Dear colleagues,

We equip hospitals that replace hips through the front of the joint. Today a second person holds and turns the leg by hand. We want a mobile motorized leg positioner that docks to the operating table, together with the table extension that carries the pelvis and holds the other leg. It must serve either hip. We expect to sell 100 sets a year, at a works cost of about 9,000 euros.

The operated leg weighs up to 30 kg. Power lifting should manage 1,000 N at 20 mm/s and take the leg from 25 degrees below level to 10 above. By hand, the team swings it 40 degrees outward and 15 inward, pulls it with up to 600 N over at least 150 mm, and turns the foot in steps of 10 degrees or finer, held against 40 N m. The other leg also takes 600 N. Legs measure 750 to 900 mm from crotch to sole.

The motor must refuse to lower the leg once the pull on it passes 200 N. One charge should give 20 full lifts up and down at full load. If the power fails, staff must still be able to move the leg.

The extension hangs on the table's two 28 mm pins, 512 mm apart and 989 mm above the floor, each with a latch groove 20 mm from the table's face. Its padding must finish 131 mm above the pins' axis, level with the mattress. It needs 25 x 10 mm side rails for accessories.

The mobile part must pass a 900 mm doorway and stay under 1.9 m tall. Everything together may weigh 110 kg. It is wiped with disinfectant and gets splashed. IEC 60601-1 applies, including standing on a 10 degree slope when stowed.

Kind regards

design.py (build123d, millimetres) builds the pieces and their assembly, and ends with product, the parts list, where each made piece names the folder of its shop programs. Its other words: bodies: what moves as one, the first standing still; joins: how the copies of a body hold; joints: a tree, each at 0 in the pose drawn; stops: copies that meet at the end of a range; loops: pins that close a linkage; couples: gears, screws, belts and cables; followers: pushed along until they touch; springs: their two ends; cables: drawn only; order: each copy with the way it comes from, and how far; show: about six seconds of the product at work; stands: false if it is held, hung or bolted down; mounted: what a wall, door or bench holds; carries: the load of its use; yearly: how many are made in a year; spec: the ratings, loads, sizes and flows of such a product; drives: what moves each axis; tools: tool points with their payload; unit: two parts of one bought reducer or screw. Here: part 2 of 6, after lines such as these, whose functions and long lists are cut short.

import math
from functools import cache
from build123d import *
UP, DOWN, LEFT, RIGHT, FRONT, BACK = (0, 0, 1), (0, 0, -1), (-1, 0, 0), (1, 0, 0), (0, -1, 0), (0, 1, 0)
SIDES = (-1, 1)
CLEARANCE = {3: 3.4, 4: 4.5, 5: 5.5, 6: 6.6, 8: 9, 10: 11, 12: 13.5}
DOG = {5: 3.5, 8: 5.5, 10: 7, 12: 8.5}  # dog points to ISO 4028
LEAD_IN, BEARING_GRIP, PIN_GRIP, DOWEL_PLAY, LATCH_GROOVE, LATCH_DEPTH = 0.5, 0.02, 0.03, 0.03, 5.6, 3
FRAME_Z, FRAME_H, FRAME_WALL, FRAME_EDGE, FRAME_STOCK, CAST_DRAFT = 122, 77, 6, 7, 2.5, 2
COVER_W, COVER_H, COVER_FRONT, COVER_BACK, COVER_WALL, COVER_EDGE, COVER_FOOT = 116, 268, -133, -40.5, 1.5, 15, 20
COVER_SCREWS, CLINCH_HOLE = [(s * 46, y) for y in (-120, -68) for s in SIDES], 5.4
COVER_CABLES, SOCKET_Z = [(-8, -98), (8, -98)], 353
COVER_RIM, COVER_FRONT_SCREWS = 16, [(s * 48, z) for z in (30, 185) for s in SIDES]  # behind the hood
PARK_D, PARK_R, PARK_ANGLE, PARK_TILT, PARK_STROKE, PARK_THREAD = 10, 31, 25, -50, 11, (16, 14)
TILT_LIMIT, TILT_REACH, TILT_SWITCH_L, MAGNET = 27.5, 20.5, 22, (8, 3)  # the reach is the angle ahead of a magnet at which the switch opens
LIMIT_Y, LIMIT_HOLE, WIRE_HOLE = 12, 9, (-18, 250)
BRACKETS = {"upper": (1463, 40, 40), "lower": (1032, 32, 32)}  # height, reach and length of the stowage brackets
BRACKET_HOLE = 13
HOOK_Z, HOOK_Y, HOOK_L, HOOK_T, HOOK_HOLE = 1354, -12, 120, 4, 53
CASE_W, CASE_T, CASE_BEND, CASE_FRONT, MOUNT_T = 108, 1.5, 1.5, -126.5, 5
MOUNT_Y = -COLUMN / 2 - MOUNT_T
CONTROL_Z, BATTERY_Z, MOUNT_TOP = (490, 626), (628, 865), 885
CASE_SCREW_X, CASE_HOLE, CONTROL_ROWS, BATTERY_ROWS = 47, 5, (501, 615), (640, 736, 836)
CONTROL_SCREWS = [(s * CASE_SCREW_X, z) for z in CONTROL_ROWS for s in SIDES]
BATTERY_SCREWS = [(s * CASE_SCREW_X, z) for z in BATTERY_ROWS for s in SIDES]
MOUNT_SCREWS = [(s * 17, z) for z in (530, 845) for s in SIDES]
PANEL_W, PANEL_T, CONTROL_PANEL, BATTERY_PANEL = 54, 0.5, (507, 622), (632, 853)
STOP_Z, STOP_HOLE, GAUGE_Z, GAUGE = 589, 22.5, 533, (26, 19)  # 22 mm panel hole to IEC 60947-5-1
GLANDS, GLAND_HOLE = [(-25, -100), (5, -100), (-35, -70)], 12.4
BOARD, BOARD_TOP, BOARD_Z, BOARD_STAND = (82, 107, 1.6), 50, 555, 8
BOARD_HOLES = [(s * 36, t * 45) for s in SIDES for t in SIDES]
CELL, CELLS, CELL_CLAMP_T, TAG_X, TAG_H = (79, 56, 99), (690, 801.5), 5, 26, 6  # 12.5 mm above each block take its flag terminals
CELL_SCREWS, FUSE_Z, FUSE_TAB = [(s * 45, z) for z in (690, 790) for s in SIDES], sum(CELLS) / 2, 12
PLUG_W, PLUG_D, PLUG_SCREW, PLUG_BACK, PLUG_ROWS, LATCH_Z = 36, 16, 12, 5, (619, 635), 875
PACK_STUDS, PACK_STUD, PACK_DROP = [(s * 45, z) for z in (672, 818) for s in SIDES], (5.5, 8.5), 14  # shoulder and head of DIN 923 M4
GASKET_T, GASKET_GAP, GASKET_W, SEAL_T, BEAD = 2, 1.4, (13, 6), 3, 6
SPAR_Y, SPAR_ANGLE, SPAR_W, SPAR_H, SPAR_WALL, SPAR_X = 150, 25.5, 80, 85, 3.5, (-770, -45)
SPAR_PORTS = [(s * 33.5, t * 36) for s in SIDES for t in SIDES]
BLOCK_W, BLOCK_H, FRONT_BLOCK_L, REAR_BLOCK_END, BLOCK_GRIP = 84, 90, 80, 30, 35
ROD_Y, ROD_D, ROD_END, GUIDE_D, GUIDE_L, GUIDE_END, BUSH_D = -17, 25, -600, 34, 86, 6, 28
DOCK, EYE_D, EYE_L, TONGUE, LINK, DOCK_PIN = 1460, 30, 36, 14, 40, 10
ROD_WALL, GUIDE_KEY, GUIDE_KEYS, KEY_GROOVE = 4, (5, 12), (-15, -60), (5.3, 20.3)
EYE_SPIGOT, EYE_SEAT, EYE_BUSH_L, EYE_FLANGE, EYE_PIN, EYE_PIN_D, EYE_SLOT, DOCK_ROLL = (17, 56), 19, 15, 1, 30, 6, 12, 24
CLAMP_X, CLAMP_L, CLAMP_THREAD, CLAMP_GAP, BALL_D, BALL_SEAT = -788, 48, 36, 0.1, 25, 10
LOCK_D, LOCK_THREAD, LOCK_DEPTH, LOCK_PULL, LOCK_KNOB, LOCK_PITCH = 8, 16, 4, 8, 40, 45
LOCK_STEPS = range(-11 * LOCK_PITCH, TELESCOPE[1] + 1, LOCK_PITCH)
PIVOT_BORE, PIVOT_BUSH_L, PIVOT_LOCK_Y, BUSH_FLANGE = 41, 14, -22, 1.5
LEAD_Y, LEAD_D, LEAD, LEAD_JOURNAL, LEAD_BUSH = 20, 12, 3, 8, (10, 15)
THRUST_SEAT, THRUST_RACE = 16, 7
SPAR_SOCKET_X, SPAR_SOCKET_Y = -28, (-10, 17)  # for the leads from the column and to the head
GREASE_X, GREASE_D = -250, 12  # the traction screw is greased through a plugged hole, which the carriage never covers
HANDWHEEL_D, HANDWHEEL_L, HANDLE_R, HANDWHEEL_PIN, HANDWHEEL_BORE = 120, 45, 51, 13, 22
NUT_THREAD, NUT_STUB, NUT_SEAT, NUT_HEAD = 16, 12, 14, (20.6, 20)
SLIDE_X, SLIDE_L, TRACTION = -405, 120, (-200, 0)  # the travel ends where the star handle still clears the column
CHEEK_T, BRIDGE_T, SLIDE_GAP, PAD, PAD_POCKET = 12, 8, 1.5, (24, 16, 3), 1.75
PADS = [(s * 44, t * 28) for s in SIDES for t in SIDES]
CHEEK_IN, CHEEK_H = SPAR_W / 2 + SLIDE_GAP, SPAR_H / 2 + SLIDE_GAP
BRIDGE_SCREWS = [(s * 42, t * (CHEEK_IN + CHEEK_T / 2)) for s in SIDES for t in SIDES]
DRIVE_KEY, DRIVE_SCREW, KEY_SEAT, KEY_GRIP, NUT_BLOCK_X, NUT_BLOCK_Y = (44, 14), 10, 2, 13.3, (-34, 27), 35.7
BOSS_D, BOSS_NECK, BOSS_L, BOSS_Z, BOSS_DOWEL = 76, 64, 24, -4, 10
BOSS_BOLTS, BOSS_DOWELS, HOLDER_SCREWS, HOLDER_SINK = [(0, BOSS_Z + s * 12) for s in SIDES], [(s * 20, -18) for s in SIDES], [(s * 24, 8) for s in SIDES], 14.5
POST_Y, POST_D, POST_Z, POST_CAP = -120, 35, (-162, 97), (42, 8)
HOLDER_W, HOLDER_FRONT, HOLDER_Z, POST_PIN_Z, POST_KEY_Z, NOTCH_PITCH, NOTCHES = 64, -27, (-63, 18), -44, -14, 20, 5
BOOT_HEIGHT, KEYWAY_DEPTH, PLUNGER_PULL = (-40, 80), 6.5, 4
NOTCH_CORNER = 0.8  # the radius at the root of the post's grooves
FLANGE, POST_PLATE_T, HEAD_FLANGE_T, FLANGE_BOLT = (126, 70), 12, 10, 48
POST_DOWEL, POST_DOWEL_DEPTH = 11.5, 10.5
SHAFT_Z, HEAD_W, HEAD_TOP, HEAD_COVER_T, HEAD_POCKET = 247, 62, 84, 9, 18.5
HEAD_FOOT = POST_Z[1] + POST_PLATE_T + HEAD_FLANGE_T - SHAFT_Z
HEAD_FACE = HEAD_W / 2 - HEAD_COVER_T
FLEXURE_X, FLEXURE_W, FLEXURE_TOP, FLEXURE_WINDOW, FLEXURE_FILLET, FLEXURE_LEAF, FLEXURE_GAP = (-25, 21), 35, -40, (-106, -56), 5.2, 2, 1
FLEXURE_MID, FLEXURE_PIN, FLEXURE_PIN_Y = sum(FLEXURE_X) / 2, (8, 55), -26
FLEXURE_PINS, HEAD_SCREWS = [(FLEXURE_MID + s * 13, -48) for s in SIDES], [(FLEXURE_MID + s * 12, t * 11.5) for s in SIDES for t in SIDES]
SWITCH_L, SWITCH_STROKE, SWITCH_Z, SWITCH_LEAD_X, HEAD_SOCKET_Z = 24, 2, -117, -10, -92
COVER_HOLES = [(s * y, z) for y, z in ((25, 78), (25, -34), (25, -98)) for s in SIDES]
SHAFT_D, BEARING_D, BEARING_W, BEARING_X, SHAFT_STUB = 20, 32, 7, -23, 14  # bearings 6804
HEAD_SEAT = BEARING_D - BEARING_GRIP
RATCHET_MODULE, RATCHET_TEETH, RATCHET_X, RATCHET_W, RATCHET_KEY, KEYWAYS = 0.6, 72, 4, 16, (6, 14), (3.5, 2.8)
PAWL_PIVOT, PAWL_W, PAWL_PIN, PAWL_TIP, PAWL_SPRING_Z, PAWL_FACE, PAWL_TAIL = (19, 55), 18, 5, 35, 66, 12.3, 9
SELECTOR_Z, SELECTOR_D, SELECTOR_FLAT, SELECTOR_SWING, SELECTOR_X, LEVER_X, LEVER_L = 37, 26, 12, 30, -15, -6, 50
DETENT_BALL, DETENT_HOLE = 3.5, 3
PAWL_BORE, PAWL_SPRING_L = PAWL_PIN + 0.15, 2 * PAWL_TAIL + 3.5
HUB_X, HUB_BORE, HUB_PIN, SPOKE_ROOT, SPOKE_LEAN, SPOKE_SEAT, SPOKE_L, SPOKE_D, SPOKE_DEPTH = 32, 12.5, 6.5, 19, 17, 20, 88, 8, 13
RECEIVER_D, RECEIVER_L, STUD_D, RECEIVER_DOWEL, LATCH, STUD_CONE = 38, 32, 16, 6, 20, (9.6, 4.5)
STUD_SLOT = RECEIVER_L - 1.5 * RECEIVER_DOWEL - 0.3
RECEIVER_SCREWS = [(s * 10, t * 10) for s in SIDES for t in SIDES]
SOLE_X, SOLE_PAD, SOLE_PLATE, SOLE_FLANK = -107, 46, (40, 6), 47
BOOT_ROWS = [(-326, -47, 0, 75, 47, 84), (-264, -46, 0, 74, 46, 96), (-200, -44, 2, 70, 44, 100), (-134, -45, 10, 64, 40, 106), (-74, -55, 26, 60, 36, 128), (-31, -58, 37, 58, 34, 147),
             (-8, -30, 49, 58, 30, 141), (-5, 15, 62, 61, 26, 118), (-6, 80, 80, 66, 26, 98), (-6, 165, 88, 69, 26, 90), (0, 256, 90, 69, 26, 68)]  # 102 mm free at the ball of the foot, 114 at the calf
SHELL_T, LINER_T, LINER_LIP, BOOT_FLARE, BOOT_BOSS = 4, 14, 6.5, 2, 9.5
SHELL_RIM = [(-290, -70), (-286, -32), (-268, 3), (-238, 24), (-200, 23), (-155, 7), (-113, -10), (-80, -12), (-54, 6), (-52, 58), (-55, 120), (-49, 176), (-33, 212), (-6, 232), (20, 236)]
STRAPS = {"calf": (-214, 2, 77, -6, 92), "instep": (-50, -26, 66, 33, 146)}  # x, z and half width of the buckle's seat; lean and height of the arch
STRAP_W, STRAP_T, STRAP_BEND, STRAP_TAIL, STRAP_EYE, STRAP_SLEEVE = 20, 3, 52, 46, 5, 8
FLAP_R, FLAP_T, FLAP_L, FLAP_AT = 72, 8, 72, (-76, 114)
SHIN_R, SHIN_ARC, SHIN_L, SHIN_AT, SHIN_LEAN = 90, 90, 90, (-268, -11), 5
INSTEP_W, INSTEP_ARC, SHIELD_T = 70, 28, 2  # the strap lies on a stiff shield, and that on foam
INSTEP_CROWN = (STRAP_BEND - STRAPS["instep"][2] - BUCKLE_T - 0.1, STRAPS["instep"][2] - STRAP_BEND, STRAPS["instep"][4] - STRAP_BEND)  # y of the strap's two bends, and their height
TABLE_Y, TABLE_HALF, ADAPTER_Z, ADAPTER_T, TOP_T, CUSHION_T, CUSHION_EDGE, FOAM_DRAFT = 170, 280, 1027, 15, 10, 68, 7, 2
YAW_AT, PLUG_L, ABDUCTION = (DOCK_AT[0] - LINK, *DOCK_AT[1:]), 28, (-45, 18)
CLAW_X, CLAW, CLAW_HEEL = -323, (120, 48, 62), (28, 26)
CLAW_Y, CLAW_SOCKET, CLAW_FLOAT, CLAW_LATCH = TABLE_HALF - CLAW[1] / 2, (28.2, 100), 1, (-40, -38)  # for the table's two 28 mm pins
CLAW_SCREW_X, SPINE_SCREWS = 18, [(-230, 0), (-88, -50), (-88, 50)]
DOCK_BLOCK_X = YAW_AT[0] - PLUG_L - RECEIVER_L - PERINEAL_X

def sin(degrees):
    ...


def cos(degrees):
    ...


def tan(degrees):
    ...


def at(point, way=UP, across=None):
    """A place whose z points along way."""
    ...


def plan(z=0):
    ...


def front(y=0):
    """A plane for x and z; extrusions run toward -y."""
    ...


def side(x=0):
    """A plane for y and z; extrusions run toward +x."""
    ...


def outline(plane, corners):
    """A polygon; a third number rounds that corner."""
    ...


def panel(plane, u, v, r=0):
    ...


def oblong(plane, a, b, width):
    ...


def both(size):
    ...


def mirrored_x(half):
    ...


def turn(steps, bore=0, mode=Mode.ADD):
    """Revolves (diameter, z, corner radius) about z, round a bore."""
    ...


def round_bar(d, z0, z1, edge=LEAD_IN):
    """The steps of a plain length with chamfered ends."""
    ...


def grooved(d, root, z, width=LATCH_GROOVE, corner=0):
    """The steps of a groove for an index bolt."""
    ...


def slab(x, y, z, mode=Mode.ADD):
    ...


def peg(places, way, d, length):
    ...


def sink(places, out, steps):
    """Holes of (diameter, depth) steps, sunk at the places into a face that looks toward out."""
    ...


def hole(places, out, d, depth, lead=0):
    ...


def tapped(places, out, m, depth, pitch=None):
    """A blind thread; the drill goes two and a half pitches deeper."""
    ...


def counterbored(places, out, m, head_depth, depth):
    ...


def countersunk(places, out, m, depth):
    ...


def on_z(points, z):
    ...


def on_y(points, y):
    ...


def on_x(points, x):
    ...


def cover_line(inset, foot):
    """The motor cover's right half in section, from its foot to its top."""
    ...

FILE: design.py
def make_motor_cover():
    """An arch of sheet with two inward feet; it stands on the drive housing."""
    with BuildPart() as part:
        extrude(outline(front(COVER_BACK), mirrored_x(cover_line(0, COVER_FOOT)) + mirrored_x(cover_line(COVER_WALL, COVER_FOOT))[::-1]), COVER_BACK - COVER_FRONT)
        hole(on_z(COVER_SCREWS, 0), DOWN, CLINCH_HOLE, COVER_WALL)
        hole(on_z(COVER_CABLES, COVER_H), UP, 11, COVER_WALL)
    return part.part


def cover_end(play):
    extrude(outline(plan(), mirrored_x(cover_line(COVER_WALL + play, 0))), COVER_WALL)


def make_cover_front():
    """Comes off with four screws: the leads are laid, and the motor goes in and out, through its opening."""
    with BuildPart() as part:
        cover_end(0.5)
        hole([(0, SOCKET_Z - FRAME_Z, 0)], DOWN, 20.2, COVER_WALL)
        hole(on_z(COVER_FRONT_SCREWS, 0), DOWN, CLEARANCE[4] + 0.5, COVER_WALL)
    return part.part


def make_cover_frame():
    """Welded in behind the cover's front, whose nuts it carries"""
    with BuildPart() as part:
        cover_end(0.1)
        extrude(panel(plan(), both(COVER_W - 2 * (COVER_WALL + COVER_RIM)), (-COVER_RIM, COVER_H - COVER_WALL - COVER_RIM / 2), 6), COVER_WALL, mode=Mode.SUBTRACT)
        hole(on_z(COVER_FRONT_SCREWS, 0), DOWN, CLINCH_HOLE, COVER_WALL)
    return part.part


def make_cover_back():
    with BuildPart() as part:
        cover_end(0.1)
        hole([(WIRE_HOLE[0], WIRE_HOLE[1] - FRAME_Z, 0)], DOWN, 14, COVER_WALL)
    return part.part


def stowage_bracket(reach, length):
    """Its bore takes the shank of the emergency key; z points away from the column."""
    with BuildPart() as part:
        extrude(outline(side(-length / 2), [(-20, 0), (20, 0), (20, reach, 4), (-20, reach, 4)]), length)
        hole([(length / 2, 0, reach - 12)], RIGHT, 12.5, length)
        counterbored([(0, s * BRACKET_HOLE, reach) for s in SIDES], UP, 4, reach - 11, reach)
    return part.part


def make_upper_bracket():
    return stowage_bracket(*BRACKETS["upper"][1:])


def make_lower_bracket():
    return stowage_bracket(*BRACKETS["lower"][1:])


def make_hook_plate():
    """The hand switch clings to it by its magnet."""
    with BuildPart() as part:
        extrude(panel(plan(), both(HOOK_L), both(44), 6), HOOK_T)
        countersunk([(s * HOOK_HOLE, 0, HOOK_T) for s in SIDES], UP, 4, HOOK_T)
    return part.part


# ---------------------------------------------------------------- control housing
# Flat pieces lie as seen from the front: y is the height above the floor less that of their lower edge, z points to the viewer.
def raised(points, base, z):
    return [(x, height - base, z) for x, height in points]


PLUG_SCREWS = [[(s * PLUG_SCREW, z) for s in SIDES] for z in PLUG_ROWS]
BOARD_POSTS = [(x, BOARD_Z + z) for x, z in BOARD_HOLES]
CASE_DEPTH = MOUNT_Y - CASE_FRONT


def make_mount_plate():
    base = CONTROL_Z[0]
    with BuildPart() as part:
        extrude(outline(plan(), mirrored_x([(CASE_W / 2, 0, 3), (CASE_W / 2, BATTERY_Z[1] - base, 3), (43, BATTERY_Z[1] - base, 3), (43, MOUNT_TOP - base, 5)])), MOUNT_T)
        countersunk(raised(MOUNT_SCREWS, base, MOUNT_T), UP, 4, MOUNT_T)
        hole(raised(CONTROL_SCREWS + PLUG_SCREWS[0] + PACK_STUDS + [(0, LATCH_Z)], base, MOUNT_T), UP, 4, MOUNT_T)
        hole(raised(BOARD_POSTS, base, MOUNT_T), UP, 3, MOUNT_T)
    return part.part


def make_battery_plate():
    """The back of the exchangeable battery pack. Four keyholes take its weight and guide it down onto the plug; a thumb screw locks its tab."""
    base, half, top = BATTERY_Z[0], CASE_W / 2 - CASE_T - 0.5, BATTERY_Z[1] - BATTERY_Z[0] - CASE_T - 0.5
    with BuildPart() as part:
        extrude(outline(plan(), mirrored_x([(half, CASE_T + 0.5, 3), (half, top, 3), (PLUG_W / 2 - 1, top, 1), (PLUG_W / 2 - 1, MOUNT_TOP - base, 5)])), MOUNT_T)
        hole(raised(BATTERY_SCREWS + CELL_SCREWS + PLUG_SCREWS[1], base, MOUNT_T), UP, 4, MOUNT_T)
        hole(raised([(0, LATCH_Z)], base, MOUNT_T), UP, CLEARANCE[4], MOUNT_T)
        for x, z in PACK_STUDS:
            extrude(oblong(plan(), (x, z - base - PACK_DROP), (x, z - base - 0.15), PACK_STUD[0] + 0.3), MOUNT_T, mode=Mode.SUBTRACT)
        hole(raised(PACK_STUDS, base + PACK_DROP, MOUNT_T), UP, PACK_STUD[1] + 1, MOUNT_T)
    return part.part


def make_cell_clamp():
    with BuildPart() as part:
        extrude(panel(plan(), both(72), (CELLS[0] - 30 - BATTERY_Z[0], CELLS[1] + 25 - BATTERY_Z[0]), 5), CELL_CLAMP_T)
        for z in {z for _, z in CELL_SCREWS}:
            extrude(panel(plan(), both(102), (z - 10 - BATTERY_Z[0], z + 10 - BATTERY_Z[0]), 4), CELL_CLAMP_T)
        hole(raised(CELL_SCREWS, BATTERY_Z[0], 0), DOWN, CLEARANCE[4] + 0.5, CELL_CLAMP_T)
        hole([(0, FUSE_Z - BATTERY_Z[0], 0)], DOWN, 4, CELL_CLAMP_T)
    return part.part


def folded_case(height, depth):
    """A tray of sheet, folded from its front (z = 0) back to the mount plate."""
    fold, half = CASE_BEND + CASE_T, CASE_W / 2

    def channel(plane, a, b):
        return outline(plane, [(a, -depth), (a, 0, fold), (b, 0, fold), (b, -depth), (b - CASE_T, -depth), (b - CASE_T, -CASE_T, CASE_BEND), (a + CASE_T, -CASE_T, CASE_BEND), (a + CASE_T, -depth)])

    extrude(channel(front(height - fold), -half, half), height - 2 * fold)
    extrude(channel(side(fold - half), 0, height), CASE_W - 2 * fold)
    for s in SIDES:
        slab((s * half, s * (half - CASE_T)), (CASE_T + 0.3, height - CASE_T - 0.3), (-depth, -fold - 1))
    for y in (0, height - CASE_T):
        slab(both(CASE_W - 2 * CASE_T - 0.6), (y, y + CASE_T), (-depth, -fold - 1))


CONTROL_NOTCH, BATTERY_NOTCH, TAB_NOTCH = PLUG_D + MOUNT_T + 0.5, PLUG_D + MOUNT_T + 1, MOUNT_T + 1


def make_control_case():
    base, height = CONTROL_Z[0], CONTROL_Z[1] - CONTROL_Z[0]
    with BuildPart() as part:
        folded_case(height, CASE_DEPTH - GASKET_GAP)
        hole(raised(CONTROL_SCREWS, base, 0), UP, CASE_HOLE, CASE_T)
        hole([(0, STOP_Z - base, 0)], UP, STOP_HOLE, CASE_T)
        slab(both(GAUGE[0]), (GAUGE_Z - base - GAUGE[1] / 2, GAUGE_Z - base + GAUGE[1] / 2), (-CASE_T, 0), Mode.SUBTRACT)
        hole([(x, 0, CASE_FRONT - y) for x, y in GLANDS], FRONT, GLAND_HOLE, CASE_T)
        slab(both(PLUG_W + 2), (height - CASE_T, height), (-CASE_DEPTH, CONTROL_NOTCH - CASE_DEPTH), Mode.SUBTRACT)
    return part.part


def make_case_gasket():
    """Lies under the control case's rim, and ends against the battery plug"""
    base, height = CONTROL_Z[0], CONTROL_Z[1] - CONTROL_Z[0]
    with BuildPart() as part:
        extrude(panel(plan(), both(CASE_W), (0, height), 1), GASKET_T)
        extrude(panel(plan(), both(CASE_W - 2 * GASKET_W[0]), (GASKET_W[1], height - GASKET_W[1]), 2), GASKET_T, mode=Mode.SUBTRACT)
        slab(both(PLUG_W), (height / 2, height), (0, GASKET_T), Mode.SUBTRACT)
        hole(raised(CONTROL_SCREWS, base, 0), DOWN, 9, GASKET_T)
    return part.part


def make_plug_seal():
    """Stuck on the control case round the battery plug; the pack squeezes it. Its origin lies on the mount plate"""
    with BuildPart() as part:
        extrude(panel(plan(), both(PLUG_W + 20), (-BATTERY_NOTCH - 10, 0), 2), SEAL_T)
        slab(both(PLUG_W), (-PLUG_D - MOUNT_T, 0), (0, SEAL_T), Mode.SUBTRACT)
    return part.part


def make_battery_case():
    base, height = BATTERY_Z[0], BATTERY_Z[1] - BATTERY_Z[0]
    with BuildPart() as part:
        folded_case(height, CASE_DEPTH)
        hole(raised(BATTERY_SCREWS, base, 0), UP, CASE_HOLE, CASE_T)
        slab(both(PLUG_W + 2), (0, CASE_T), (-CASE_DEPTH, BATTERY_NOTCH - CASE_DEPTH), Mode.SUBTRACT)
        slab(both(PLUG_W + 2), (height - CASE_T, height), (-CASE_DEPTH, TAB_NOTCH - CASE_DEPTH), Mode.SUBTRACT)
    return part.part


def make_control_panel():
    base = CONTROL_PANEL[0]
    with BuildPart() as part:
        extrude(panel(plan(), both(PANEL_W), (0, CONTROL_PANEL[1] - base), 2), PANEL_T)
        hole([(0, STOP_Z - base, 0)], DOWN, STOP_HOLE, PANEL_T)
        slab(both(GAUGE[0] + 2), (GAUGE_Z - base - GAUGE[1] / 2, GAUGE_Z - base + GAUGE[1] / 2), (0, PANEL_T), Mode.SUBTRACT)
    return part.part


def make_battery_panel():
    with BuildPart() as part:
        extrude(panel(plan(), both(PANEL_W), (0, BATTERY_PANEL[1] - BATTERY_PANEL[0]), 2), PANEL_T)
    return part.part


def make_control_board():
    with BuildPart() as part:
        slab(both(BOARD[0]), (BOARD_TOP - BOARD[1], BOARD_TOP), (0, BOARD[2]))
        hole(on_z(BOARD_HOLES, 0), DOWN, 3.2, BOARD[2])
    return part.part


# ---------------------------------------------------------------- spar and dock
def spar_section(x=0):
    """Closed profile: a round way with a key groove for the rod, a chamber for the traction screw, four screw ports."""
    bore = GUIDE_D / 2 + 0.2
    with BuildSketch() as rooms:
        Rectangle(SPAR_W - 2 * SPAR_WALL, SPAR_H - 2 * SPAR_WALL)
        with Locations((ROD_Y, 0)):
            Circle(bore + 3, mode=Mode.SUBTRACT)
        with Locations((ROD_Y + bore + 1.8, 0)):
            Rectangle(3, SPAR_H, mode=Mode.SUBTRACT)
        with Locations(*SPAR_PORTS):
            RectangleRounded(12, 12, 2, mode=Mode.SUBTRACT)
        offset(amount=-1.2, kind=Kind.ARC)
        offset(amount=1.2, kind=Kind.ARC)
    with BuildSketch(side(x)) as sketch:
        RectangleRounded(SPAR_W, SPAR_H, 3)
        add(rooms.sketch, mode=Mode.SUBTRACT)
        add(panel(plan(), (ROD_Y - KEY_GROOVE[1], ROD_Y), both(KEY_GROOVE[0]), 0.4), mode=Mode.SUBTRACT)
        with Locations((ROD_Y, 0)):
            Circle(bore, mode=Mode.SUBTRACT)
        with Locations(*SPAR_PORTS):
            Circle(2.5, mode=Mode.SUBTRACT)
        with Locations(*[(-22, s * (SPAR_H / 2 + 0.7)) for s in SIDES]):
            Circle(1.5, mode=Mode.SUBTRACT)
    return sketch.sketch


def make_spar():
    reach = (DRIVE_KEY[0] - DRIVE_KEY[1]) / 2
    with BuildPart() as part:
        extrude(spar_section(SPAR_X[0]), SPAR_X[1] - SPAR_X[0])
        hole(on_x(SPAR_PORTS, SPAR_X[0]), LEFT, 6, 17)
        hole(on_x(SPAR_PORTS, SPAR_X[1]), RIGHT, 6, 17)
        extrude(oblong(front(SPAR_W / 2), (SLIDE_X + TRACTION[0] - reach, 0), (SLIDE_X + TRACTION[1] + reach, 0), DRIVE_KEY[1] + 0.4), SPAR_WALL, mode=Mode.SUBTRACT)
        hole([(GREASE_X, LEAD_Y, SPAR_H / 2)], UP, GREASE_D, SPAR_WALL)
    return part.part


PARK_AT, TILT_AT = [(-PARK_R * cos(PARK_ANGLE), s * BLOCK_W / 2, s * PARK_R * sin(PARK_ANGLE)) for s in (1, -1)]


def make_rear_block():
    """Turns on the pivot axle, and takes the traction screw's thrust. The origin lies on the pivot."""
    length = REAR_BLOCK_END - SPAR_X[1]
    with BuildPart() as part:
        extrude(panel(side(SPAR_X[1]), both(BLOCK_W), both(BLOCK_H), 3), length)
        counterbored(on_x(SPAR_PORTS, REAR_BLOCK_END), RIGHT, 6, length - BLOCK_GRIP, length)
        hole([(0, -BLOCK_W / 2, 0)], FRONT, BUSH_D, PIVOT_BORE, LEAD_IN)
        hole([(0, PIVOT_LOCK_Y, -BLOCK_H / 2)], DOWN, 10, BLOCK_H / 2)
        hole([(SPAR_X[1], LEAD_Y, 0)], LEFT, LEAD_BUSH[0], length, LEAD_IN)
        hole([(REAR_BLOCK_END, LEAD_Y, 0)], RIGHT, 20, REAR_BLOCK_END - THRUST_SEAT, LEAD_IN)
        sink([PARK_AT], BACK, [(PARK_THREAD[0], 0), (PARK_THREAD[0], PARK_THREAD[1]), (PARK_THREAD[0] - 1.5, PARK_THREAD[1]), (PARK_THREAD[0] - 1.5, PARK_THREAD[1] + 3), (PARK_D + 0.1, PARK_THREAD[1] + 3), (PARK_D + 0.1, BLOCK_W)])
        sink([TILT_AT], FRONT, [(8, 0), (8, TILT_SWITCH_L + 1), (7, TILT_SWITCH_L + 1), (7, BLOCK_W / 2 + SPAR_SOCKET_Y[1])])  # the tilt switch, and the way of its lead to both sockets
        sink([(SPAR_SOCKET_X, y, -BLOCK_H / 2) for y in SPAR_SOCKET_Y], DOWN, [(12, 0), (12, 11), (10.5, 11), (10.5, BLOCK_H / 2 - 8)])
    return part.part


def make_front_block():
    """Guides the rod: a plunger locks it from below, a screw takes out its play from above. The origin lies on the spar's end."""
    with BuildPart() as part:
        extrude(panel(side(-FRONT_BLOCK_L), both(BLOCK_W), both(BLOCK_H), 3), FRONT_BLOCK_L)
        counterbored(on_x(SPAR_PORTS, -FRONT_BLOCK_L), LEFT, 6, FRONT_BLOCK_L - BLOCK_GRIP, FRONT_BLOCK_L)
        sink([(-FRONT_BLOCK_L, ROD_Y, 0)], LEFT, [(BUSH_D + 1, 0), (BUSH_D, LEAD_IN), (BUSH_D, 31), (ROD_D + 1, 31), (ROD_D + 1, FRONT_BLOCK_L)])
        hole([(0, LEAD_Y, 0)], RIGHT, LEAD_BUSH[0], LEAD_BUSH[1] + 5, LEAD_IN)
        hole([(CLAMP_X - SPAR_X[0], ROD_Y, BLOCK_H / 2)], UP, 10, BLOCK_H / 2)
        hole([(CLAMP_X - SPAR_X[0], ROD_Y, -BLOCK_H / 2)], DOWN, LOCK_THREAD, BLOCK_H / 2)
    return part.part


ROD_L, EYE_BORE = DOCK - EYE_L + ROD_END, EYE_SPIGOT[1] - 1


def make_rod():
    """A hollow shaft. A row of holes along its underside (+x) sets the spar's length to the leg's."""
    with BuildPart() as part:
        turn([(ROD_D, 0), (ROD_D, ROD_L)], bore=ROD_D - 2 * ROD_WALL)
        sink([(0, 0, 0)], DOWN, [(EYE_SEAT + 1, 0), (EYE_SEAT, LEAD_IN), (EYE_SEAT, EYE_BORE), (0, EYE_BORE + EYE_SEAT / 2 / tan(59))])
        hole([(0, ROD_D / 2, EYE_PIN)], BACK, EYE_PIN_D, ROD_D)
        hole([(ROD_D / 2, 0, CLAMP_X + step + DOCK - EYE_L) for step in LOCK_STEPS], RIGHT, LOCK_D + 0.5, ROD_D / 2)
        hole([(0, -ROD_D / 2, ROD_L + z) for z in GUIDE_KEYS], FRONT, GUIDE_KEY[0] - PIN_GRIP, ROD_D / 2)
    return part.part


def make_rod_guide():
    """Slides in the spar on the rod's end, and is its pull-out stop. Its two dowels run in the spar's groove, and keep the rod's holes over the plunger"""
    with BuildPart() as part:
        turn(round_bar(GUIDE_D, GUIDE_END - GUIDE_L, GUIDE_END, 1), bore=ROD_D - 2 * ROD_WALL)
        hole([(0, 0, GUIDE_END - GUIDE_L)], DOWN, ROD_D + 0.1, GUIDE_L - GUIDE_END, LEAD_IN)
        hole([(0, -GUIDE_D / 2, z) for z in GUIDE_KEYS], FRONT, GUIDE_KEY[0], GUIDE_D / 2)
    return part.part


def eye(neck):
    """A ball-ended tongue round a pin along y at the origin, on a round neck that ends at z = neck."""
    with BuildSketch(Plane.XZ) as sketch:
        with BuildLine():
            RadiusArc((0, -EYE_D / 2), (EYE_D / 2, 0), -EYE_D / 2)
            Polyline((EYE_D / 2, 0), (EYE_D / 2, neck - 1), (EYE_D / 2 - 1, neck), (0, neck), (0, -EYE_D / 2))
        make_face()
    revolve(sketch.sketch, Axis.Z)
    for s in SIDES:
        slab(both(2 * EYE_D), (s * TONGUE / 2, s * EYE_D), (-EYE_D, LINK / 2 + 2), Mode.SUBTRACT)
    hole([(0, TONGUE / 2, 0)], BACK, DOCK_PIN + 0.03, TONGUE, LEAD_IN)


def make_rod_eye():
    """Its neck hands the traction to the flange of a bush. The rod's cross pin keeps it in, and lets it swivel in a slot."""
    d, neck, end, reach = EYE_SPIGOT[0] - 0.08, EYE_L - EYE_FLANGE, EYE_L + EYE_SPIGOT[1], (EYE_SLOT - EYE_PIN_D - 0.4) / 2
    with BuildPart() as part:
        eye(neck)
        turn([(d, neck), (d, end - 1), (d - 2, end)])
        extrude(oblong(front(d / 2), (-reach, EYE_L + EYE_PIN), (reach, EYE_L + EYE_PIN), EYE_PIN_D + 0.4), d, mode=Mode.SUBTRACT)
    return part.part

def stud_nose(d, end, way=1):
    """A cone of 35 degrees, which lifts an index bolt as the stud is pushed home."""
    return [(d, end - way * STUD_CONE[1]), (STUD_CONE[0], end)]


def latch_stud(shoulder, way, slot_turn=0):
    """The 16 mm spigot that a receiver takes: a cross hole for the index bolt, a slot for the cross dowel."""
    d, z = STUD_D - 0.1, lambda depth: shoulder + way * depth
    turn([(d, shoulder), *stud_nose(d, z(RECEIVER_L - 2), way)])
    hole([(d / 2 * cos(slot_turn), d / 2 * sin(slot_turn), z(RECEIVER_L - LATCH))], (cos(slot_turn), sin(slot_turn), 0), 5.2, d)
    with Locations(Rot(0, 0, slot_turn)):
        slab(both(RECEIVER_DOWEL + 0.1), both(2 * STUD_D), (z(STUD_SLOT), z(RECEIVER_L)), Mode.SUBTRACT)


def make_dock_plug():
    with BuildPart() as part:
        eye(PLUG_L - 0.1)
        peg([(0, 0, PLUG_L - 0.1)], UP, STUD_D - 0.1, 0.1)
        latch_stud(PLUG_L, 1, slot_turn=90)
    return part.part


def make_dock_link():
    """Two crossed forks: the yaw pin stands at the origin, the pitch pin lies one width further on."""
    half, gap, root = LINK / 2, TONGUE + 0.2, EYE_D / 2 + 3
    with BuildPart() as part:
        extrude(outline(plan(-half), [(-half, -half, half - 0.5), (3 * half, -half), (3 * half, half), (-half, half, half - 0.5)]), LINK)
        extrude(outline(front(half), [(-half, -half), (3 * half, -half, half - 0.5), (3 * half, half, half - 0.5), (-half, half)]), LINK, mode=Mode.INTERSECT)
        extrude(panel(front(half), (-LINK, root), both(gap), 5.2), LINK, mode=Mode.SUBTRACT)
        extrude(panel(plan(-half), (LINK - root, 2 * LINK), both(gap), 5.2), LINK, mode=Mode.SUBTRACT)
        hole([(0, 0, half)], UP, DOCK_PIN - PIN_GRIP, LINK, LEAD_IN)
        hole([(LINK, half, 0)], BACK, DOCK_PIN - PIN_GRIP, LINK, LEAD_IN)
    return part.part


def make_receiver():
    """Takes a latch stud: under the boot's sole, and on the table adapter."""
    with BuildPart() as part:
        turn(round_bar(RECEIVER_D, 0, RECEIVER_L, 1))
        hole([(0, 0, RECEIVER_L)], UP, STUD_D, RECEIVER_L, LEAD_IN)
        hole([(0, RECEIVER_D / 2, RECEIVER_DOWEL)], BACK, RECEIVER_DOWEL - PIN_GRIP, RECEIVER_D)
        hole([(RECEIVER_D / 2, 0, LATCH)], RIGHT, 10, RECEIVER_D / 2)
        tapped(on_z(RECEIVER_SCREWS, 0), DOWN, 5, 11)
    return part.part


def make_clamp_screw():
    """Its flat tip at the origin bears on the rod; a ball knob sits on its end."""
    with BuildPart() as part:
        turn([(7.6, 0), (10, 1.2), (10, CLAMP_L - 1.2), (7.6, CLAMP_L), (6.2, CLAMP_L), (6.2, CLAMP_L + 2.5), (8, CLAMP_L + 2.5), (8, CLAMP_L + 10), (6, CLAMP_L + 11)])
    return part.part


def make_handwheel():
    """The origin lies on the hub's thrust face."""
    rim = HANDWHEEL_D - 34
    with BuildPart() as part:
        turn([(LEAD_JOURNAL, 0), (18, 0), (19, LEAD_IN), (19, 18), (40, 24), (HANDWHEEL_D - 14, 31), (HANDWHEEL_D, 31, 5), (HANDWHEEL_D, HANDWHEEL_L, 5), (rim + 2, HANDWHEEL_L), (rim - 4, 35), (30, 31), (LEAD_JOURNAL, 31)], bore=None)
        hole([(0, 9.5, HANDWHEEL_PIN)], BACK, 3, 19)
        hole([(HANDLE_R, 0, HANDWHEEL_L)], UP, 6, HANDWHEEL_L)
    return part.part


# ---------------------------------------------------------------- boot carriage
def pad_pockets():
    """At the four corners, so that the boot's overhang doesn't jam the carriage."""
    with BuildSketch() as sketch:
        with Locations(*PADS):
            RectangleRounded(PAD[0] + 0.4, PAD[1] + 0.4, 5.7)
    extrude(sketch.sketch, PAD_POCKET, mode=Mode.SUBTRACT)


def cheek(up):
    """A side of the carriage; z = 0 is the face toward the spar, and up says which way of y is up."""
    extrude(panel(plan(), both(SLIDE_L), both(2 * CHEEK_H), 1), CHEEK_T)
    pad_pockets()
    for s in SIDES:
        tapped([(x, s * CHEEK_H, CHEEK_T / 2) for x in {x for x, _ in BRIDGE_SCREWS}], (0, s, 0), 5, 11.2)
    hole([(x, up * z, CHEEK_T) for x, z in BOSS_DOWELS], UP, BOSS_DOWEL + DOWEL_PLAY, CHEEK_T, LEAD_IN)
    hole([(x, up * z, CHEEK_T) for x, z in HOLDER_SCREWS], UP, 6, CHEEK_T)


def make_near_cheek():
    with BuildPart() as part:
        cheek(1)
    return part.part


def make_far_cheek():
    """Its key reaches through the spar's slot into the nut block"""
    reach, height = (DRIVE_KEY[0] - DRIVE_KEY[1]) / 2, CHEEK_IN - NUT_BLOCK_Y + KEY_SEAT
    with BuildPart() as part:
        cheek(-1)
        extrude(oblong(plan(), (-reach, 0), (reach, 0), DRIVE_KEY[1]), -height)
        counterbored([(s * DRIVE_SCREW, 0, CHEEK_T) for s in SIDES], UP, 5, CHEEK_T + height - KEY_GRIP, CHEEK_T + height)
    return part.part


def make_bridge():
    with BuildPart() as part:
        extrude(panel(plan(), both(SLIDE_L), both(2 * (CHEEK_IN + CHEEK_T + 1)), 3), BRIDGE_T)
        pad_pockets()
        countersunk(on_z(BRIDGE_SCREWS, BRIDGE_T), UP, 5, BRIDGE_T)
    return part.part


def make_slide_pad():
    with BuildPart() as part:
        extrude(panel(plan(), both(PAD[0]), both(PAD[1]), 5.5), PAD[2])
    return part.part


def make_nut_block():
    face, length, reach = NUT_BLOCK_Y - LEAD_Y, NUT_BLOCK_X[1] - NUT_BLOCK_X[0], (DRIVE_KEY[0] - DRIVE_KEY[1]) / 2
    with BuildPart() as part:
        extrude(panel(front(face), NUT_BLOCK_X, both(28), 2), face + 13)
        sink([(NUT_BLOCK_X[0], 0, 0)], LEFT, [(NUT_THREAD, 0), (NUT_THREAD, NUT_SEAT), (NUT_THREAD - 1, NUT_SEAT), (NUT_THREAD - 1, NUT_SEAT + 3), (LEAD_D + 1, NUT_SEAT + 3), (LEAD_D + 1, length)])
        extrude(oblong(front(face), (-reach, 0), (reach, 0), DRIVE_KEY[1] + 0.15), KEY_SEAT, mode=Mode.SUBTRACT)
        hole([(s * DRIVE_SCREW, face, 0) for s in SIDES], BACK, 5, face)
    return part.part


def make_carriage_boss():
    """Two dowels carry the boot's overturning moment through it."""
    centred = lambda points: [(x, z - BOSS_Z, 0) for x, z in points]
    with BuildPart() as part:
        turn([(BOSS_D - 1, 0), (BOSS_D, LEAD_IN), (BOSS_D, 6), (BOSS_NECK, 12, 4), (BOSS_NECK, BOSS_L)])
        countersunk(centred(BOSS_BOLTS), DOWN, 8, BOSS_L)
        hole(centred(HOLDER_SCREWS), DOWN, CLEARANCE[6], BOSS_L)
        hole(centred(BOSS_DOWELS), DOWN, BOSS_DOWEL - PIN_GRIP, BOSS_L, LEAD_IN)
    return part.part


HOLDER_BACK = -POST_Y - CHEEK_IN - CHEEK_T - BOSS_L


def make_post_holder():
    """The origin lies on the post's axis, at the height of the spar's middle."""
    half, height = HOLDER_W / 2, HOLDER_Z[1] - HOLDER_Z[0]
    with BuildPart() as part:
        extrude(outline(plan(HOLDER_Z[0]), [(-half, HOLDER_FRONT, 8), (half, HOLDER_FRONT, 8), (half, HOLDER_BACK, 3), (-half, HOLDER_BACK, 3)]), height)
        hole([(0, 0, HOLDER_Z[1])], UP, POST_D, height, LEAD_IN)
        tapped(on_y(BOSS_BOLTS, HOLDER_BACK), BACK, 8, 16)
        counterbored(on_y(HOLDER_SCREWS, HOLDER_FRONT), FRONT, 6, HOLDER_SINK, HOLDER_BACK - HOLDER_FRONT)
        hole(on_y(BOSS_DOWELS, HOLDER_BACK), BACK, BOSS_DOWEL + DOWEL_PLAY, 16, LEAD_IN)
        hole([(-half, 0, POST_PIN_Z)], LEFT, 10, half)
        hole([(half, 0, POST_KEY_Z)], RIGHT, 12, half)
    return part.part


def make_height_post():
    """Round post with a groove for each height, and a keyway that keeps the boot in line."""
    d, (low, top) = POST_D - 0.08, POST_Z
    grooves = [c for k in reversed(range(-2, NOTCHES)) for c in grooved(d, d - 6, POST_PIN_Z - k * NOTCH_PITCH, 6.4, NOTCH_CORNER)]
    with BuildPart() as part:
        turn([(d - 2, low), (d, low + 1), *grooves, (d, top - LEAD_IN), (d - 1, top)])
        tapped([(0, 0, low)], DOWN, 8, 16)
        tapped([(0, 0, top)], UP, 10, 20)
        hole([(-POST_DOWEL, 0, top)], UP, 6 - PIN_GRIP, POST_DOWEL_DEPTH)
        extrude(oblong(side(POST_D / 2), (0, POST_KEY_Z - BOOT_HEIGHT[1]), (0, POST_KEY_Z - BOOT_HEIGHT[0]), DOG[12] + 0.1), -KEYWAY_DEPTH, mode=Mode.SUBTRACT)
    return part.part


def make_post_cap():
    with BuildPart() as part:
        turn(round_bar(POST_CAP[0], -POST_CAP[1], 0, 1))
        countersunk([(0, 0, -POST_CAP[1])], DOWN, 8, POST_CAP[1])
    return part.part


def make_post_plate():
    with BuildPart() as part:
        extrude(panel(plan(), both(FLANGE[0]), both(FLANGE[1]), 22), POST_PLATE_T)
        countersunk([(0, 0, POST_PLATE_T)], UP, 10, POST_PLATE_T)
        hole([(-POST_DOWEL, 0, 0)], DOWN, 6 + DOWEL_PLAY, 6.5)
        hole([(s * FLANGE_BOLT, 0, POST_PLATE_T) for s in SIDES], UP, 10, POST_PLATE_T)
    return part.part


def make_head_flange():
    with BuildPart() as part:
        extrude(panel(plan(), both(FLANGE[0]), both(FLANGE[1]), 22), HEAD_FLANGE_T)
        countersunk(on_z(HEAD_SCREWS, 0), DOWN, 6, HEAD_FLANGE_T)
        hole([(s * FLANGE_BOLT, 0, 0) for s in SIDES], DOWN, CLEARANCE[10], HEAD_FLANGE_T)
    return part.part


# ---------------------------------------------------------------- rotation head: the origin lies on the shaft, above the post
PAWL_PINS = [(s * PAWL_PIVOT[0], PAWL_PIVOT[1]) for s in SIDES]


def make_head_flexure():
    """Its foot is screwed to the flange and holds the traction switch; its top is pinned in the housing"""
    with BuildPart() as part:
        slab(FLEXURE_X, both(FLEXURE_W), (HEAD_FOOT, FLEXURE_TOP))
        extrude(panel(front(FLEXURE_W / 2), (FLEXURE_X[0] + FLEXURE_LEAF, FLEXURE_X[1] - FLEXURE_LEAF), FLEXURE_WINDOW, FLEXURE_FILLET), FLEXURE_W, mode=Mode.SUBTRACT)
        hole(on_y(FLEXURE_PINS, FLEXURE_W / 2), BACK, FLEXURE_PIN[0] - PIN_GRIP, FLEXURE_W, LEAD_IN)
        tapped(on_z(HEAD_SCREWS, HEAD_FOOT), DOWN, 6, 16.5)
        tapped([(FLEXURE_X[1], 0, SWITCH_Z)], RIGHT, 8, SWITCH_L + 4, 1)
        hole([(SWITCH_LEAD_X, 0, HEAD_FOOT)], DOWN, 7, FLEXURE_WINDOW[0] - HEAD_FOOT)
    return part.part


def make_head_housing():
    half, floor, foot = HEAD_W / 2, HEAD_FACE - HEAD_POCKET, HEAD_FOOT + FLEXURE_GAP
    swing = half * tan(SELECTOR_SWING) + 3 / cos(SELECTOR_SWING) - 3.5
    with BuildPart() as part:
        extrude(outline(side(-half), [(-half, foot), (half, foot), (half, HEAD_TOP, 3), (-half, HEAD_TOP, 3)]), half + HEAD_FACE)
        extrude(panel(side(HEAD_FACE), both(HEAD_W - 8), (-26, HEAD_TOP - 10), 6), -HEAD_POCKET, mode=Mode.SUBTRACT)
        extrude(panel(side(HEAD_FACE), both(FLEXURE_W + 3), (foot - 20, FLEXURE_TOP + 6), 9), FLEXURE_X[0] - FLEXURE_GAP - HEAD_FACE, mode=Mode.SUBTRACT)
        sink([(floor, 0, 0)], RIGHT, [(HEAD_SEAT + 1, 0), (HEAD_SEAT, LEAD_IN), (HEAD_SEAT, floor - BEARING_X), (28, floor - BEARING_X), (28, floor - BEARING_X + 1), (SHAFT_D + 1, floor - BEARING_X + 1), (SHAFT_D + 1, floor + half)])
        sink([(floor, 0, SELECTOR_Z)], RIGHT, [(SELECTOR_D + 1, 0), (SELECTOR_D + 1, floor - SELECTOR_X), (8, floor - SELECTOR_X), (8, floor - SELECTOR_X + 9)])
        hole(on_x(PAWL_PINS, floor), RIGHT, PAWL_PIN - PIN_GRIP, 12)
        tapped(on_x(COVER_HOLES, HEAD_FACE), RIGHT, 4, 8.5)
        hole(on_y(FLEXURE_PINS, half), BACK, FLEXURE_PIN[0] - PIN_GRIP, half - FLEXURE_PIN_Y + 1, LEAD_IN)
        hole([(FLEXURE_MID, half, HEAD_SOCKET_Z)], BACK, 12, half)
        hole([(LEVER_X, half, SELECTOR_Z)], BACK, 6, half)
        extrude(oblong(front(-half), (LEVER_X, SELECTOR_Z - swing), (LEVER_X, SELECTOR_Z + swing), 7.1), -22, mode=Mode.SUBTRACT)
    return part.part


def make_head_cover():
    half = HEAD_W / 2
    with BuildPart() as part:
        extrude(outline(side(), [(-half, HEAD_FOOT + FLEXURE_GAP), (half, HEAD_FOOT + FLEXURE_GAP), (half, HEAD_TOP, 3), (-half, HEAD_TOP, 3)]), HEAD_COVER_T)
        sink([(0, 0, 0)], LEFT, [(HEAD_SEAT + 1, 0), (HEAD_SEAT, LEAD_IN), (HEAD_SEAT, BEARING_W), (28, BEARING_W), (28, HEAD_COVER_T)])
        hole([(0, 0, SELECTOR_Z)], LEFT, 8, 6.5, LEAD_IN)
        hole(on_x(PAWL_PINS, 0), LEFT, PAWL_PIN + DOWEL_PLAY, 6.5, LEAD_IN)
        countersunk(on_x(COVER_HOLES, HEAD_COVER_T), RIGHT, 4, HEAD_COVER_T)
        hole([(0, 0, SWITCH_Z)], LEFT, 5, HEAD_COVER_T)  # its screw sets the traction switch against a test weight
    return part.part


def foot_shaft_steps(seat):
    shoulder, collar, stub = SOLE_X + RECEIVER_L, BEARING_X + BEARING_W, SHAFT_STUB - 0.08
    return [(SHAFT_D - 1.2, shoulder), (SHAFT_D - 0.2, shoulder + LEAD_IN), (SHAFT_D - 0.2, BEARING_X - 2), (seat, BEARING_X - 1), (seat, collar), (23, collar), (23, RATCHET_X), (seat, RATCHET_X), (seat, HUB_X - LEAD_IN),
            (SHAFT_D - 1, HUB_X), (stub, HUB_X), (stub, HUB_X + 11.5), (SHAFT_STUB - 1, HUB_X + 12)]


def make_foot_shaft():
    """Along z, from the boot's latch stud to the star handle."""
    with BuildPart() as part:
        turn(foot_shaft_steps(SHAFT_D))
        latch_stud(SOLE_X + RECEIVER_L, -1)
        middle, reach = RATCHET_X + RATCHET_W / 2 + 1, (RATCHET_KEY[1] - RATCHET_KEY[0]) / 2
        extrude(oblong(side(SHAFT_D / 2), (0, middle - reach), (0, middle + reach), RATCHET_KEY[0]), -KEYWAYS[0], mode=Mode.SUBTRACT)  # key DIN 6885 A 6 x 6 x 14
        hole([(0, SHAFT_STUB / 2, HUB_X + HUB_PIN)], BACK, 5, SHAFT_STUB)
    return part.part


def ratchet_teeth(z):
    """Involute teeth of 20 degrees, with a gap on the x axis."""
    pitch_r = RATCHET_MODULE * RATCHET_TEETH / 2
    radii, step = (pitch_r - 1.25 * RATCHET_MODULE, pitch_r, pitch_r + RATCHET_MODULE), 360 / RATCHET_TEETH
    involute = lambda r: math.degrees(math.tan(a := math.acos(pitch_r * cos(20) / r)) - a)
    flank = lambda middle, s: [(r * cos(a), r * sin(a)) for r in radii for a in [middle + s * (step / 4 + involute(pitch_r) - involute(r))]]
    with BuildSketch(plan(z)) as sketch:
        with BuildLine():
            for k in range(RATCHET_TEETH):
                rising, falling = flank((k + 0.5) * step, -1), flank((k + 0.5) * step, 1)
                ThreePointArc(*rising)
                Line(rising[2], falling[2])
                ThreePointArc(*falling[::-1])
                Line(falling[0], flank((k + 1.5) * step, -1)[0])
        make_face()
    return sketch.sketch


def make_ratchet_wheel():
    length = HEAD_FACE - RATCHET_X - 0.2
    with BuildPart() as part:
        extrude(ratchet_teeth(0), RATCHET_W)
        peg([(0, 0, RATCHET_W)], UP, 23.4, length - RATCHET_W)
        hole([(0, 0, 0)], DOWN, SHAFT_D + 0.1, length, LEAD_IN)
        slab((0, SHAFT_D / 2 + KEYWAYS[1]), both(RATCHET_KEY[0]), (0, length), Mode.SUBTRACT)
    return part.part


def make_pawl():
    """Drawn engaged, about its pin, for the side of +x"""
    tip_r = RATCHET_MODULE * (RATCHET_TEETH / 2 + 1)
    tooth = [(tip_r + 1.6, 1.9), (tip_r - 0.7, -0.1), (tip_r - 0.7, -0.36), (tip_r + 1.6, -1.3)]
    tooth = [(r * cos(PAWL_TIP) - t * sin(PAWL_TIP), r * sin(PAWL_TIP) + t * cos(PAWL_TIP)) for r, t in tooth]
    corners = [(PAWL_TAIL, 71, 1), (PAWL_TAIL, 61, 4), (PAWL_FACE, 56, 4), (PAWL_FACE, 30, 3), (18.6, 19, 3), *tooth, (23.5, 16, 2), (24.6, 57, 6), (21.5, 64, 4), (21.5, 71, 1)]
    with BuildPart() as part:
        extrude(outline(plan(-PAWL_W / 2), [(c[0] - PAWL_PIVOT[0], c[1] - PAWL_PIVOT[1], *c[2:]) for c in corners]), PAWL_W)
        hole([(0, 0, PAWL_W / 2)], UP, PAWL_BORE, PAWL_W)
        hole([(PAWL_TAIL - PAWL_PIVOT[0], PAWL_SPRING_Z - PAWL_PIVOT[1], 0)], LEFT, 6.5, 2)
    return part.part


def make_pawl_spring():
    with BuildPart() as part:
        turn([(6, 0), (6, PAWL_SPRING_L)], bore=4.6)
    return part.part


DETENTS = [(-cos(k * SELECTOR_SWING), sin(k * SELECTOR_SWING), 0) for k in (-1, 0, 1)]


def make_selector():
    """Cam along z, its lever along x. Each flat lets one pawl drop; in the middle both are lifted"""
    start, end = SELECTOR_X + 0.2, HEAD_FACE - 0.2
    with BuildPart() as part:
        turn([(7, start - 8), (7.9, start - 7.5), (7.9, start), (SELECTOR_D - 1, start), (SELECTOR_D, start + LEAD_IN), (SELECTOR_D, end - LEAD_IN), (SELECTOR_D - 1, end), (7.9, end), (7.9, end + 5.5), (7, end + 6)])
        for angle in (180 + SELECTOR_SWING, -SELECTOR_SWING):
            with Locations(Rot(0, 0, angle)):
                with Locations((SELECTOR_FLAT, 0, HEAD_FACE - HEAD_POCKET - 1)):
                    Box(4, SELECTOR_D, HEAD_POCKET + 1, align=(Align.MIN, Align.CENTER, Align.MIN), mode=Mode.SUBTRACT)
        tapped([(SELECTOR_D / 2, 0, LEVER_X)], RIGHT, 6, 11)
        for way in DETENTS:
            hole([(SELECTOR_D / 2 * way[0], SELECTOR_D / 2 * way[1], LEVER_X)], way, DETENT_HOLE, 2)
    return part.part


def make_selector_lever():
    with BuildPart() as part:
        turn(round_bar(6, -9, LEVER_L + 8, 0.7))
    return part.part


def make_star_hub():
    brim = (SPOKE_SEAT + 10.5) * sin(SPOKE_LEAN)
    cone = lambda z: (2 * (SPOKE_SEAT - (z - SPOKE_ROOT) * sin(SPOKE_LEAN)) / cos(SPOKE_LEAN), z)
    with BuildPart() as part:
        turn([(25, 0), (26, LEAD_IN), (26, 12), (cone(14)[0] - 3, 12.5), cone(14), cone(24 + brim), (16, 38)])
        hole([(0, 0, 0)], DOWN, SHAFT_STUB, HUB_BORE, LEAD_IN)
        hole([(0, 13, HUB_PIN)], BACK, 5, 26)
        for spoke in SPOKES:
            hole([spoke.position], Plane(spoke).z_dir, SPOKE_D + 0.1, SPOKE_DEPTH)
    return part.part


SPOKES = [Rot(0, 0, 90 * k) * Pos(0, 0, SPOKE_ROOT) * Rot(0, 90 - SPOKE_LEAN, 0) * Pos(0, 0, SPOKE_SEAT) for k in range(4)]


def make_spoke():
    with BuildPart() as part:
        turn(round_bar(SPOKE_D, -SPOKE_DEPTH, SPOKE_L + 11, 0.9))
    return part.part


# ---------------------------------------------------------------- boot
def boot_loft(section, mode=Mode.ADD):
    """Calf, ankle, heel, arch and toes, each lofted through three rows; section draws a row."""
    for k in range(0, len(BOOT_ROWS) - 1, 2):
        loft([section(row) for row in BOOT_ROWS[k:k + 3]], mode=mode)


def trough(row, outer, inner=None, lip=0):
    """A U-shaped section between two insets from the shell's outside; without inner it is filled. lip rounds its rims."""
    x, z, lean, half, corner, depth = row
    plane = Plane((x, 0, z), x_dir=BACK, z_dir=(cos(lean), 0, sin(lean)))
    top = depth - lip

    def wall(inset):
        r, flare = corner - inset, (top - corner) * tan(BOOT_FLARE)
        right = [(half - corner, inset), (half - corner + r * sin(45), corner - r * cos(45)), (half - inset, corner), (half - inset + flare, top)]
        p = [plane.from_local_coords(c) for c in [(-u, v) for u, v in reversed(right)] + right]
        return p, [Edge.make_line(p[0], p[1]), Edge.make_three_point_arc(*p[1:4]), Edge.make_line(p[3], p[4]), Edge.make_three_point_arc(*p[4:7]), Edge.make_line(p[6], p[7])]

    p, edges = wall(outer)
    if inner is None:
        return Face(Wire(edges + [Edge.make_line(p[7], p[0])]))
    q, inside = wall(inner)
    rims = [Edge.make_three_point_arc(p[k], (p[k] + q[k]) / 2 + plane.y_dir * lip, q[k]) if lip else Edge.make_line(p[k], q[k]) for k in (7, 0)]
    return Face(Wire(edges + rims[:1] + inside[::-1] + rims[1:]))


def above_rim(reach=400):
    """All that lies beyond the shell's rim."""
    (x0, z0), (x1, z1) = SHELL_RIM[0], SHELL_RIM[-1]
    with BuildPart() as part:
        with BuildSketch(front(reach / 2)):
            with BuildLine():
                Spline(*SHELL_RIM)
                Polyline((x1, z1), (x1 + reach, z1 + reach), (x0 - reach, z1 + reach), (x0 - reach, z0 - reach), (x0, z0))
            make_face()
        extrude(amount=reach)
    return part.part


def sole_cone(depth, d, height=14):
    """The flat pad in the sole, or the hollow behind it."""
    with BuildPart() as part:
        with Locations(at((-depth, 0, 0), LEFT)):
            Cone(d / 2, d / 2 + height * tan(SOLE_FLANK), height, align=(Align.CENTER, Align.CENTER, Align.MIN))
    return part.part


@cache
def boot_casting():
    with BuildPart() as part:
        boot_loft(lambda row: trough(row, 0))
        add(above_rim(), mode=Mode.SUBTRACT)
        add(sole_cone(0, SOLE_PAD))
        boot_loft(lambda row: trough(row, SHELL_T), Mode.SUBTRACT)
        add(sole_cone(SHELL_T, SOLE_PLATE[0] + 2.5), mode=Mode.SUBTRACT)
        for x, z, half, _, _ in STRAPS.values():
            for s in SIDES:
                with Locations(at((x, s * half, z), (0, -s, 0))):
                    Cone(6, 6.3, BOOT_BOSS, align=(Align.CENTER, Align.CENTER, Align.MIN))
    return part.part


@cache
def make_boot_shell():
    with BuildPart() as part:
        add(boot_casting())
        hole(on_x(RECEIVER_SCREWS, 0), RIGHT, CLEARANCE[5], SHELL_T)
        for s in SIDES:
            hole([(x, s * half, z) for x, z, half, _, _ in STRAPS.values()], (0, s, 0), 4, BOOT_BOSS + SHELL_T)
    return part.part


def make_sole_plate():
    with BuildPart() as part:
        turn(round_bar(SOLE_PLATE[0], 0, SOLE_PLATE[1]))
        countersunk(on_z(RECEIVER_SCREWS, SOLE_PLATE[1]), UP, 5, SOLE_PLATE[1])
    return part.part


@cache
def make_boot_liner():
    with BuildPart() as part:
        boot_loft(lambda row: trough(row, SHELL_T + 0.2, SHELL_T + LINER_T, lip=LINER_LIP))
    return part.part


def make_instep_flap():
    """Bonded to the liner's far rim only. Its near edge laps the other rim, and folds back to let the foot in."""
    with BuildPart() as part:
        turn([(2 * FLAP_R, 0), (2 * FLAP_R, FLAP_L)], bore=2 * (FLAP_R - FLAP_T))
        slab((0, FLAP_R), both(2 * FLAP_R), (0, FLAP_L), Mode.SUBTRACT)
    return part.part


def make_shin_flap():
    """Bonded to the liner's far rim like the instep flap; it lies along x, under the calf strap."""
    with BuildPart() as part:
        revolve(panel(Plane.XZ.rotated((-SHIN_ARC / 2, 0, 0)), (0, SHIN_L), (SHIN_R - FLAP_T, SHIN_R)), Axis.X, SHIN_ARC)
    return part.part


def under_instep_strap(inset, thickness):
    """A layer that follows the crown of the instep strap, in the frame of its buckle's seat."""
    (near, far, z), r = INSTEP_CROWN, STRAP_BEND - inset
    with BuildSketch(side(-INSTEP_W / 2)) as sketch:
        with BuildLine():
            ends = []
            for radius in (r, r - thickness):
                ends.append((CenterArc((near, z), radius, 90, INSTEP_ARC) @ 1, CenterArc((far, z), radius, 90, -INSTEP_ARC) @ 1))
                Line((near, z + radius), (far, z + radius))
            for outer, inner in zip(*ends):
                Line(outer, inner)
        make_face()
    return sketch.sketch


def make_instep_shield():
    """Spreads the strap's pull over the whole pad."""
    with BuildPart() as part:
        extrude(under_instep_strap(0, SHIELD_T), INSTEP_W, dir=RIGHT)
    return part.part


def make_instep_pad():
    with BuildPart() as part:
        extrude(under_instep_strap(SHIELD_T, FLAP_T), INSTEP_W, dir=RIGHT)
    return part.part


# ---------------------------------------------------------------- pelvic section: the origin lies under the perineal post
DOCK_SEAT = (DOCK_BLOCK_X, YAW_AT[1] - TABLE_Y, YAW_AT[2] - ADAPTER_Z)
DOCK_SCREWS = [(DOCK_SEAT[1] + y, DOCK_SEAT[2] + z) for y, z in RECEIVER_SCREWS]
TOP_SCREWS = SPINE_SCREWS + [(CLAW_X + CLAW_SCREW_X, s * CLAW_Y) for s in SIDES]
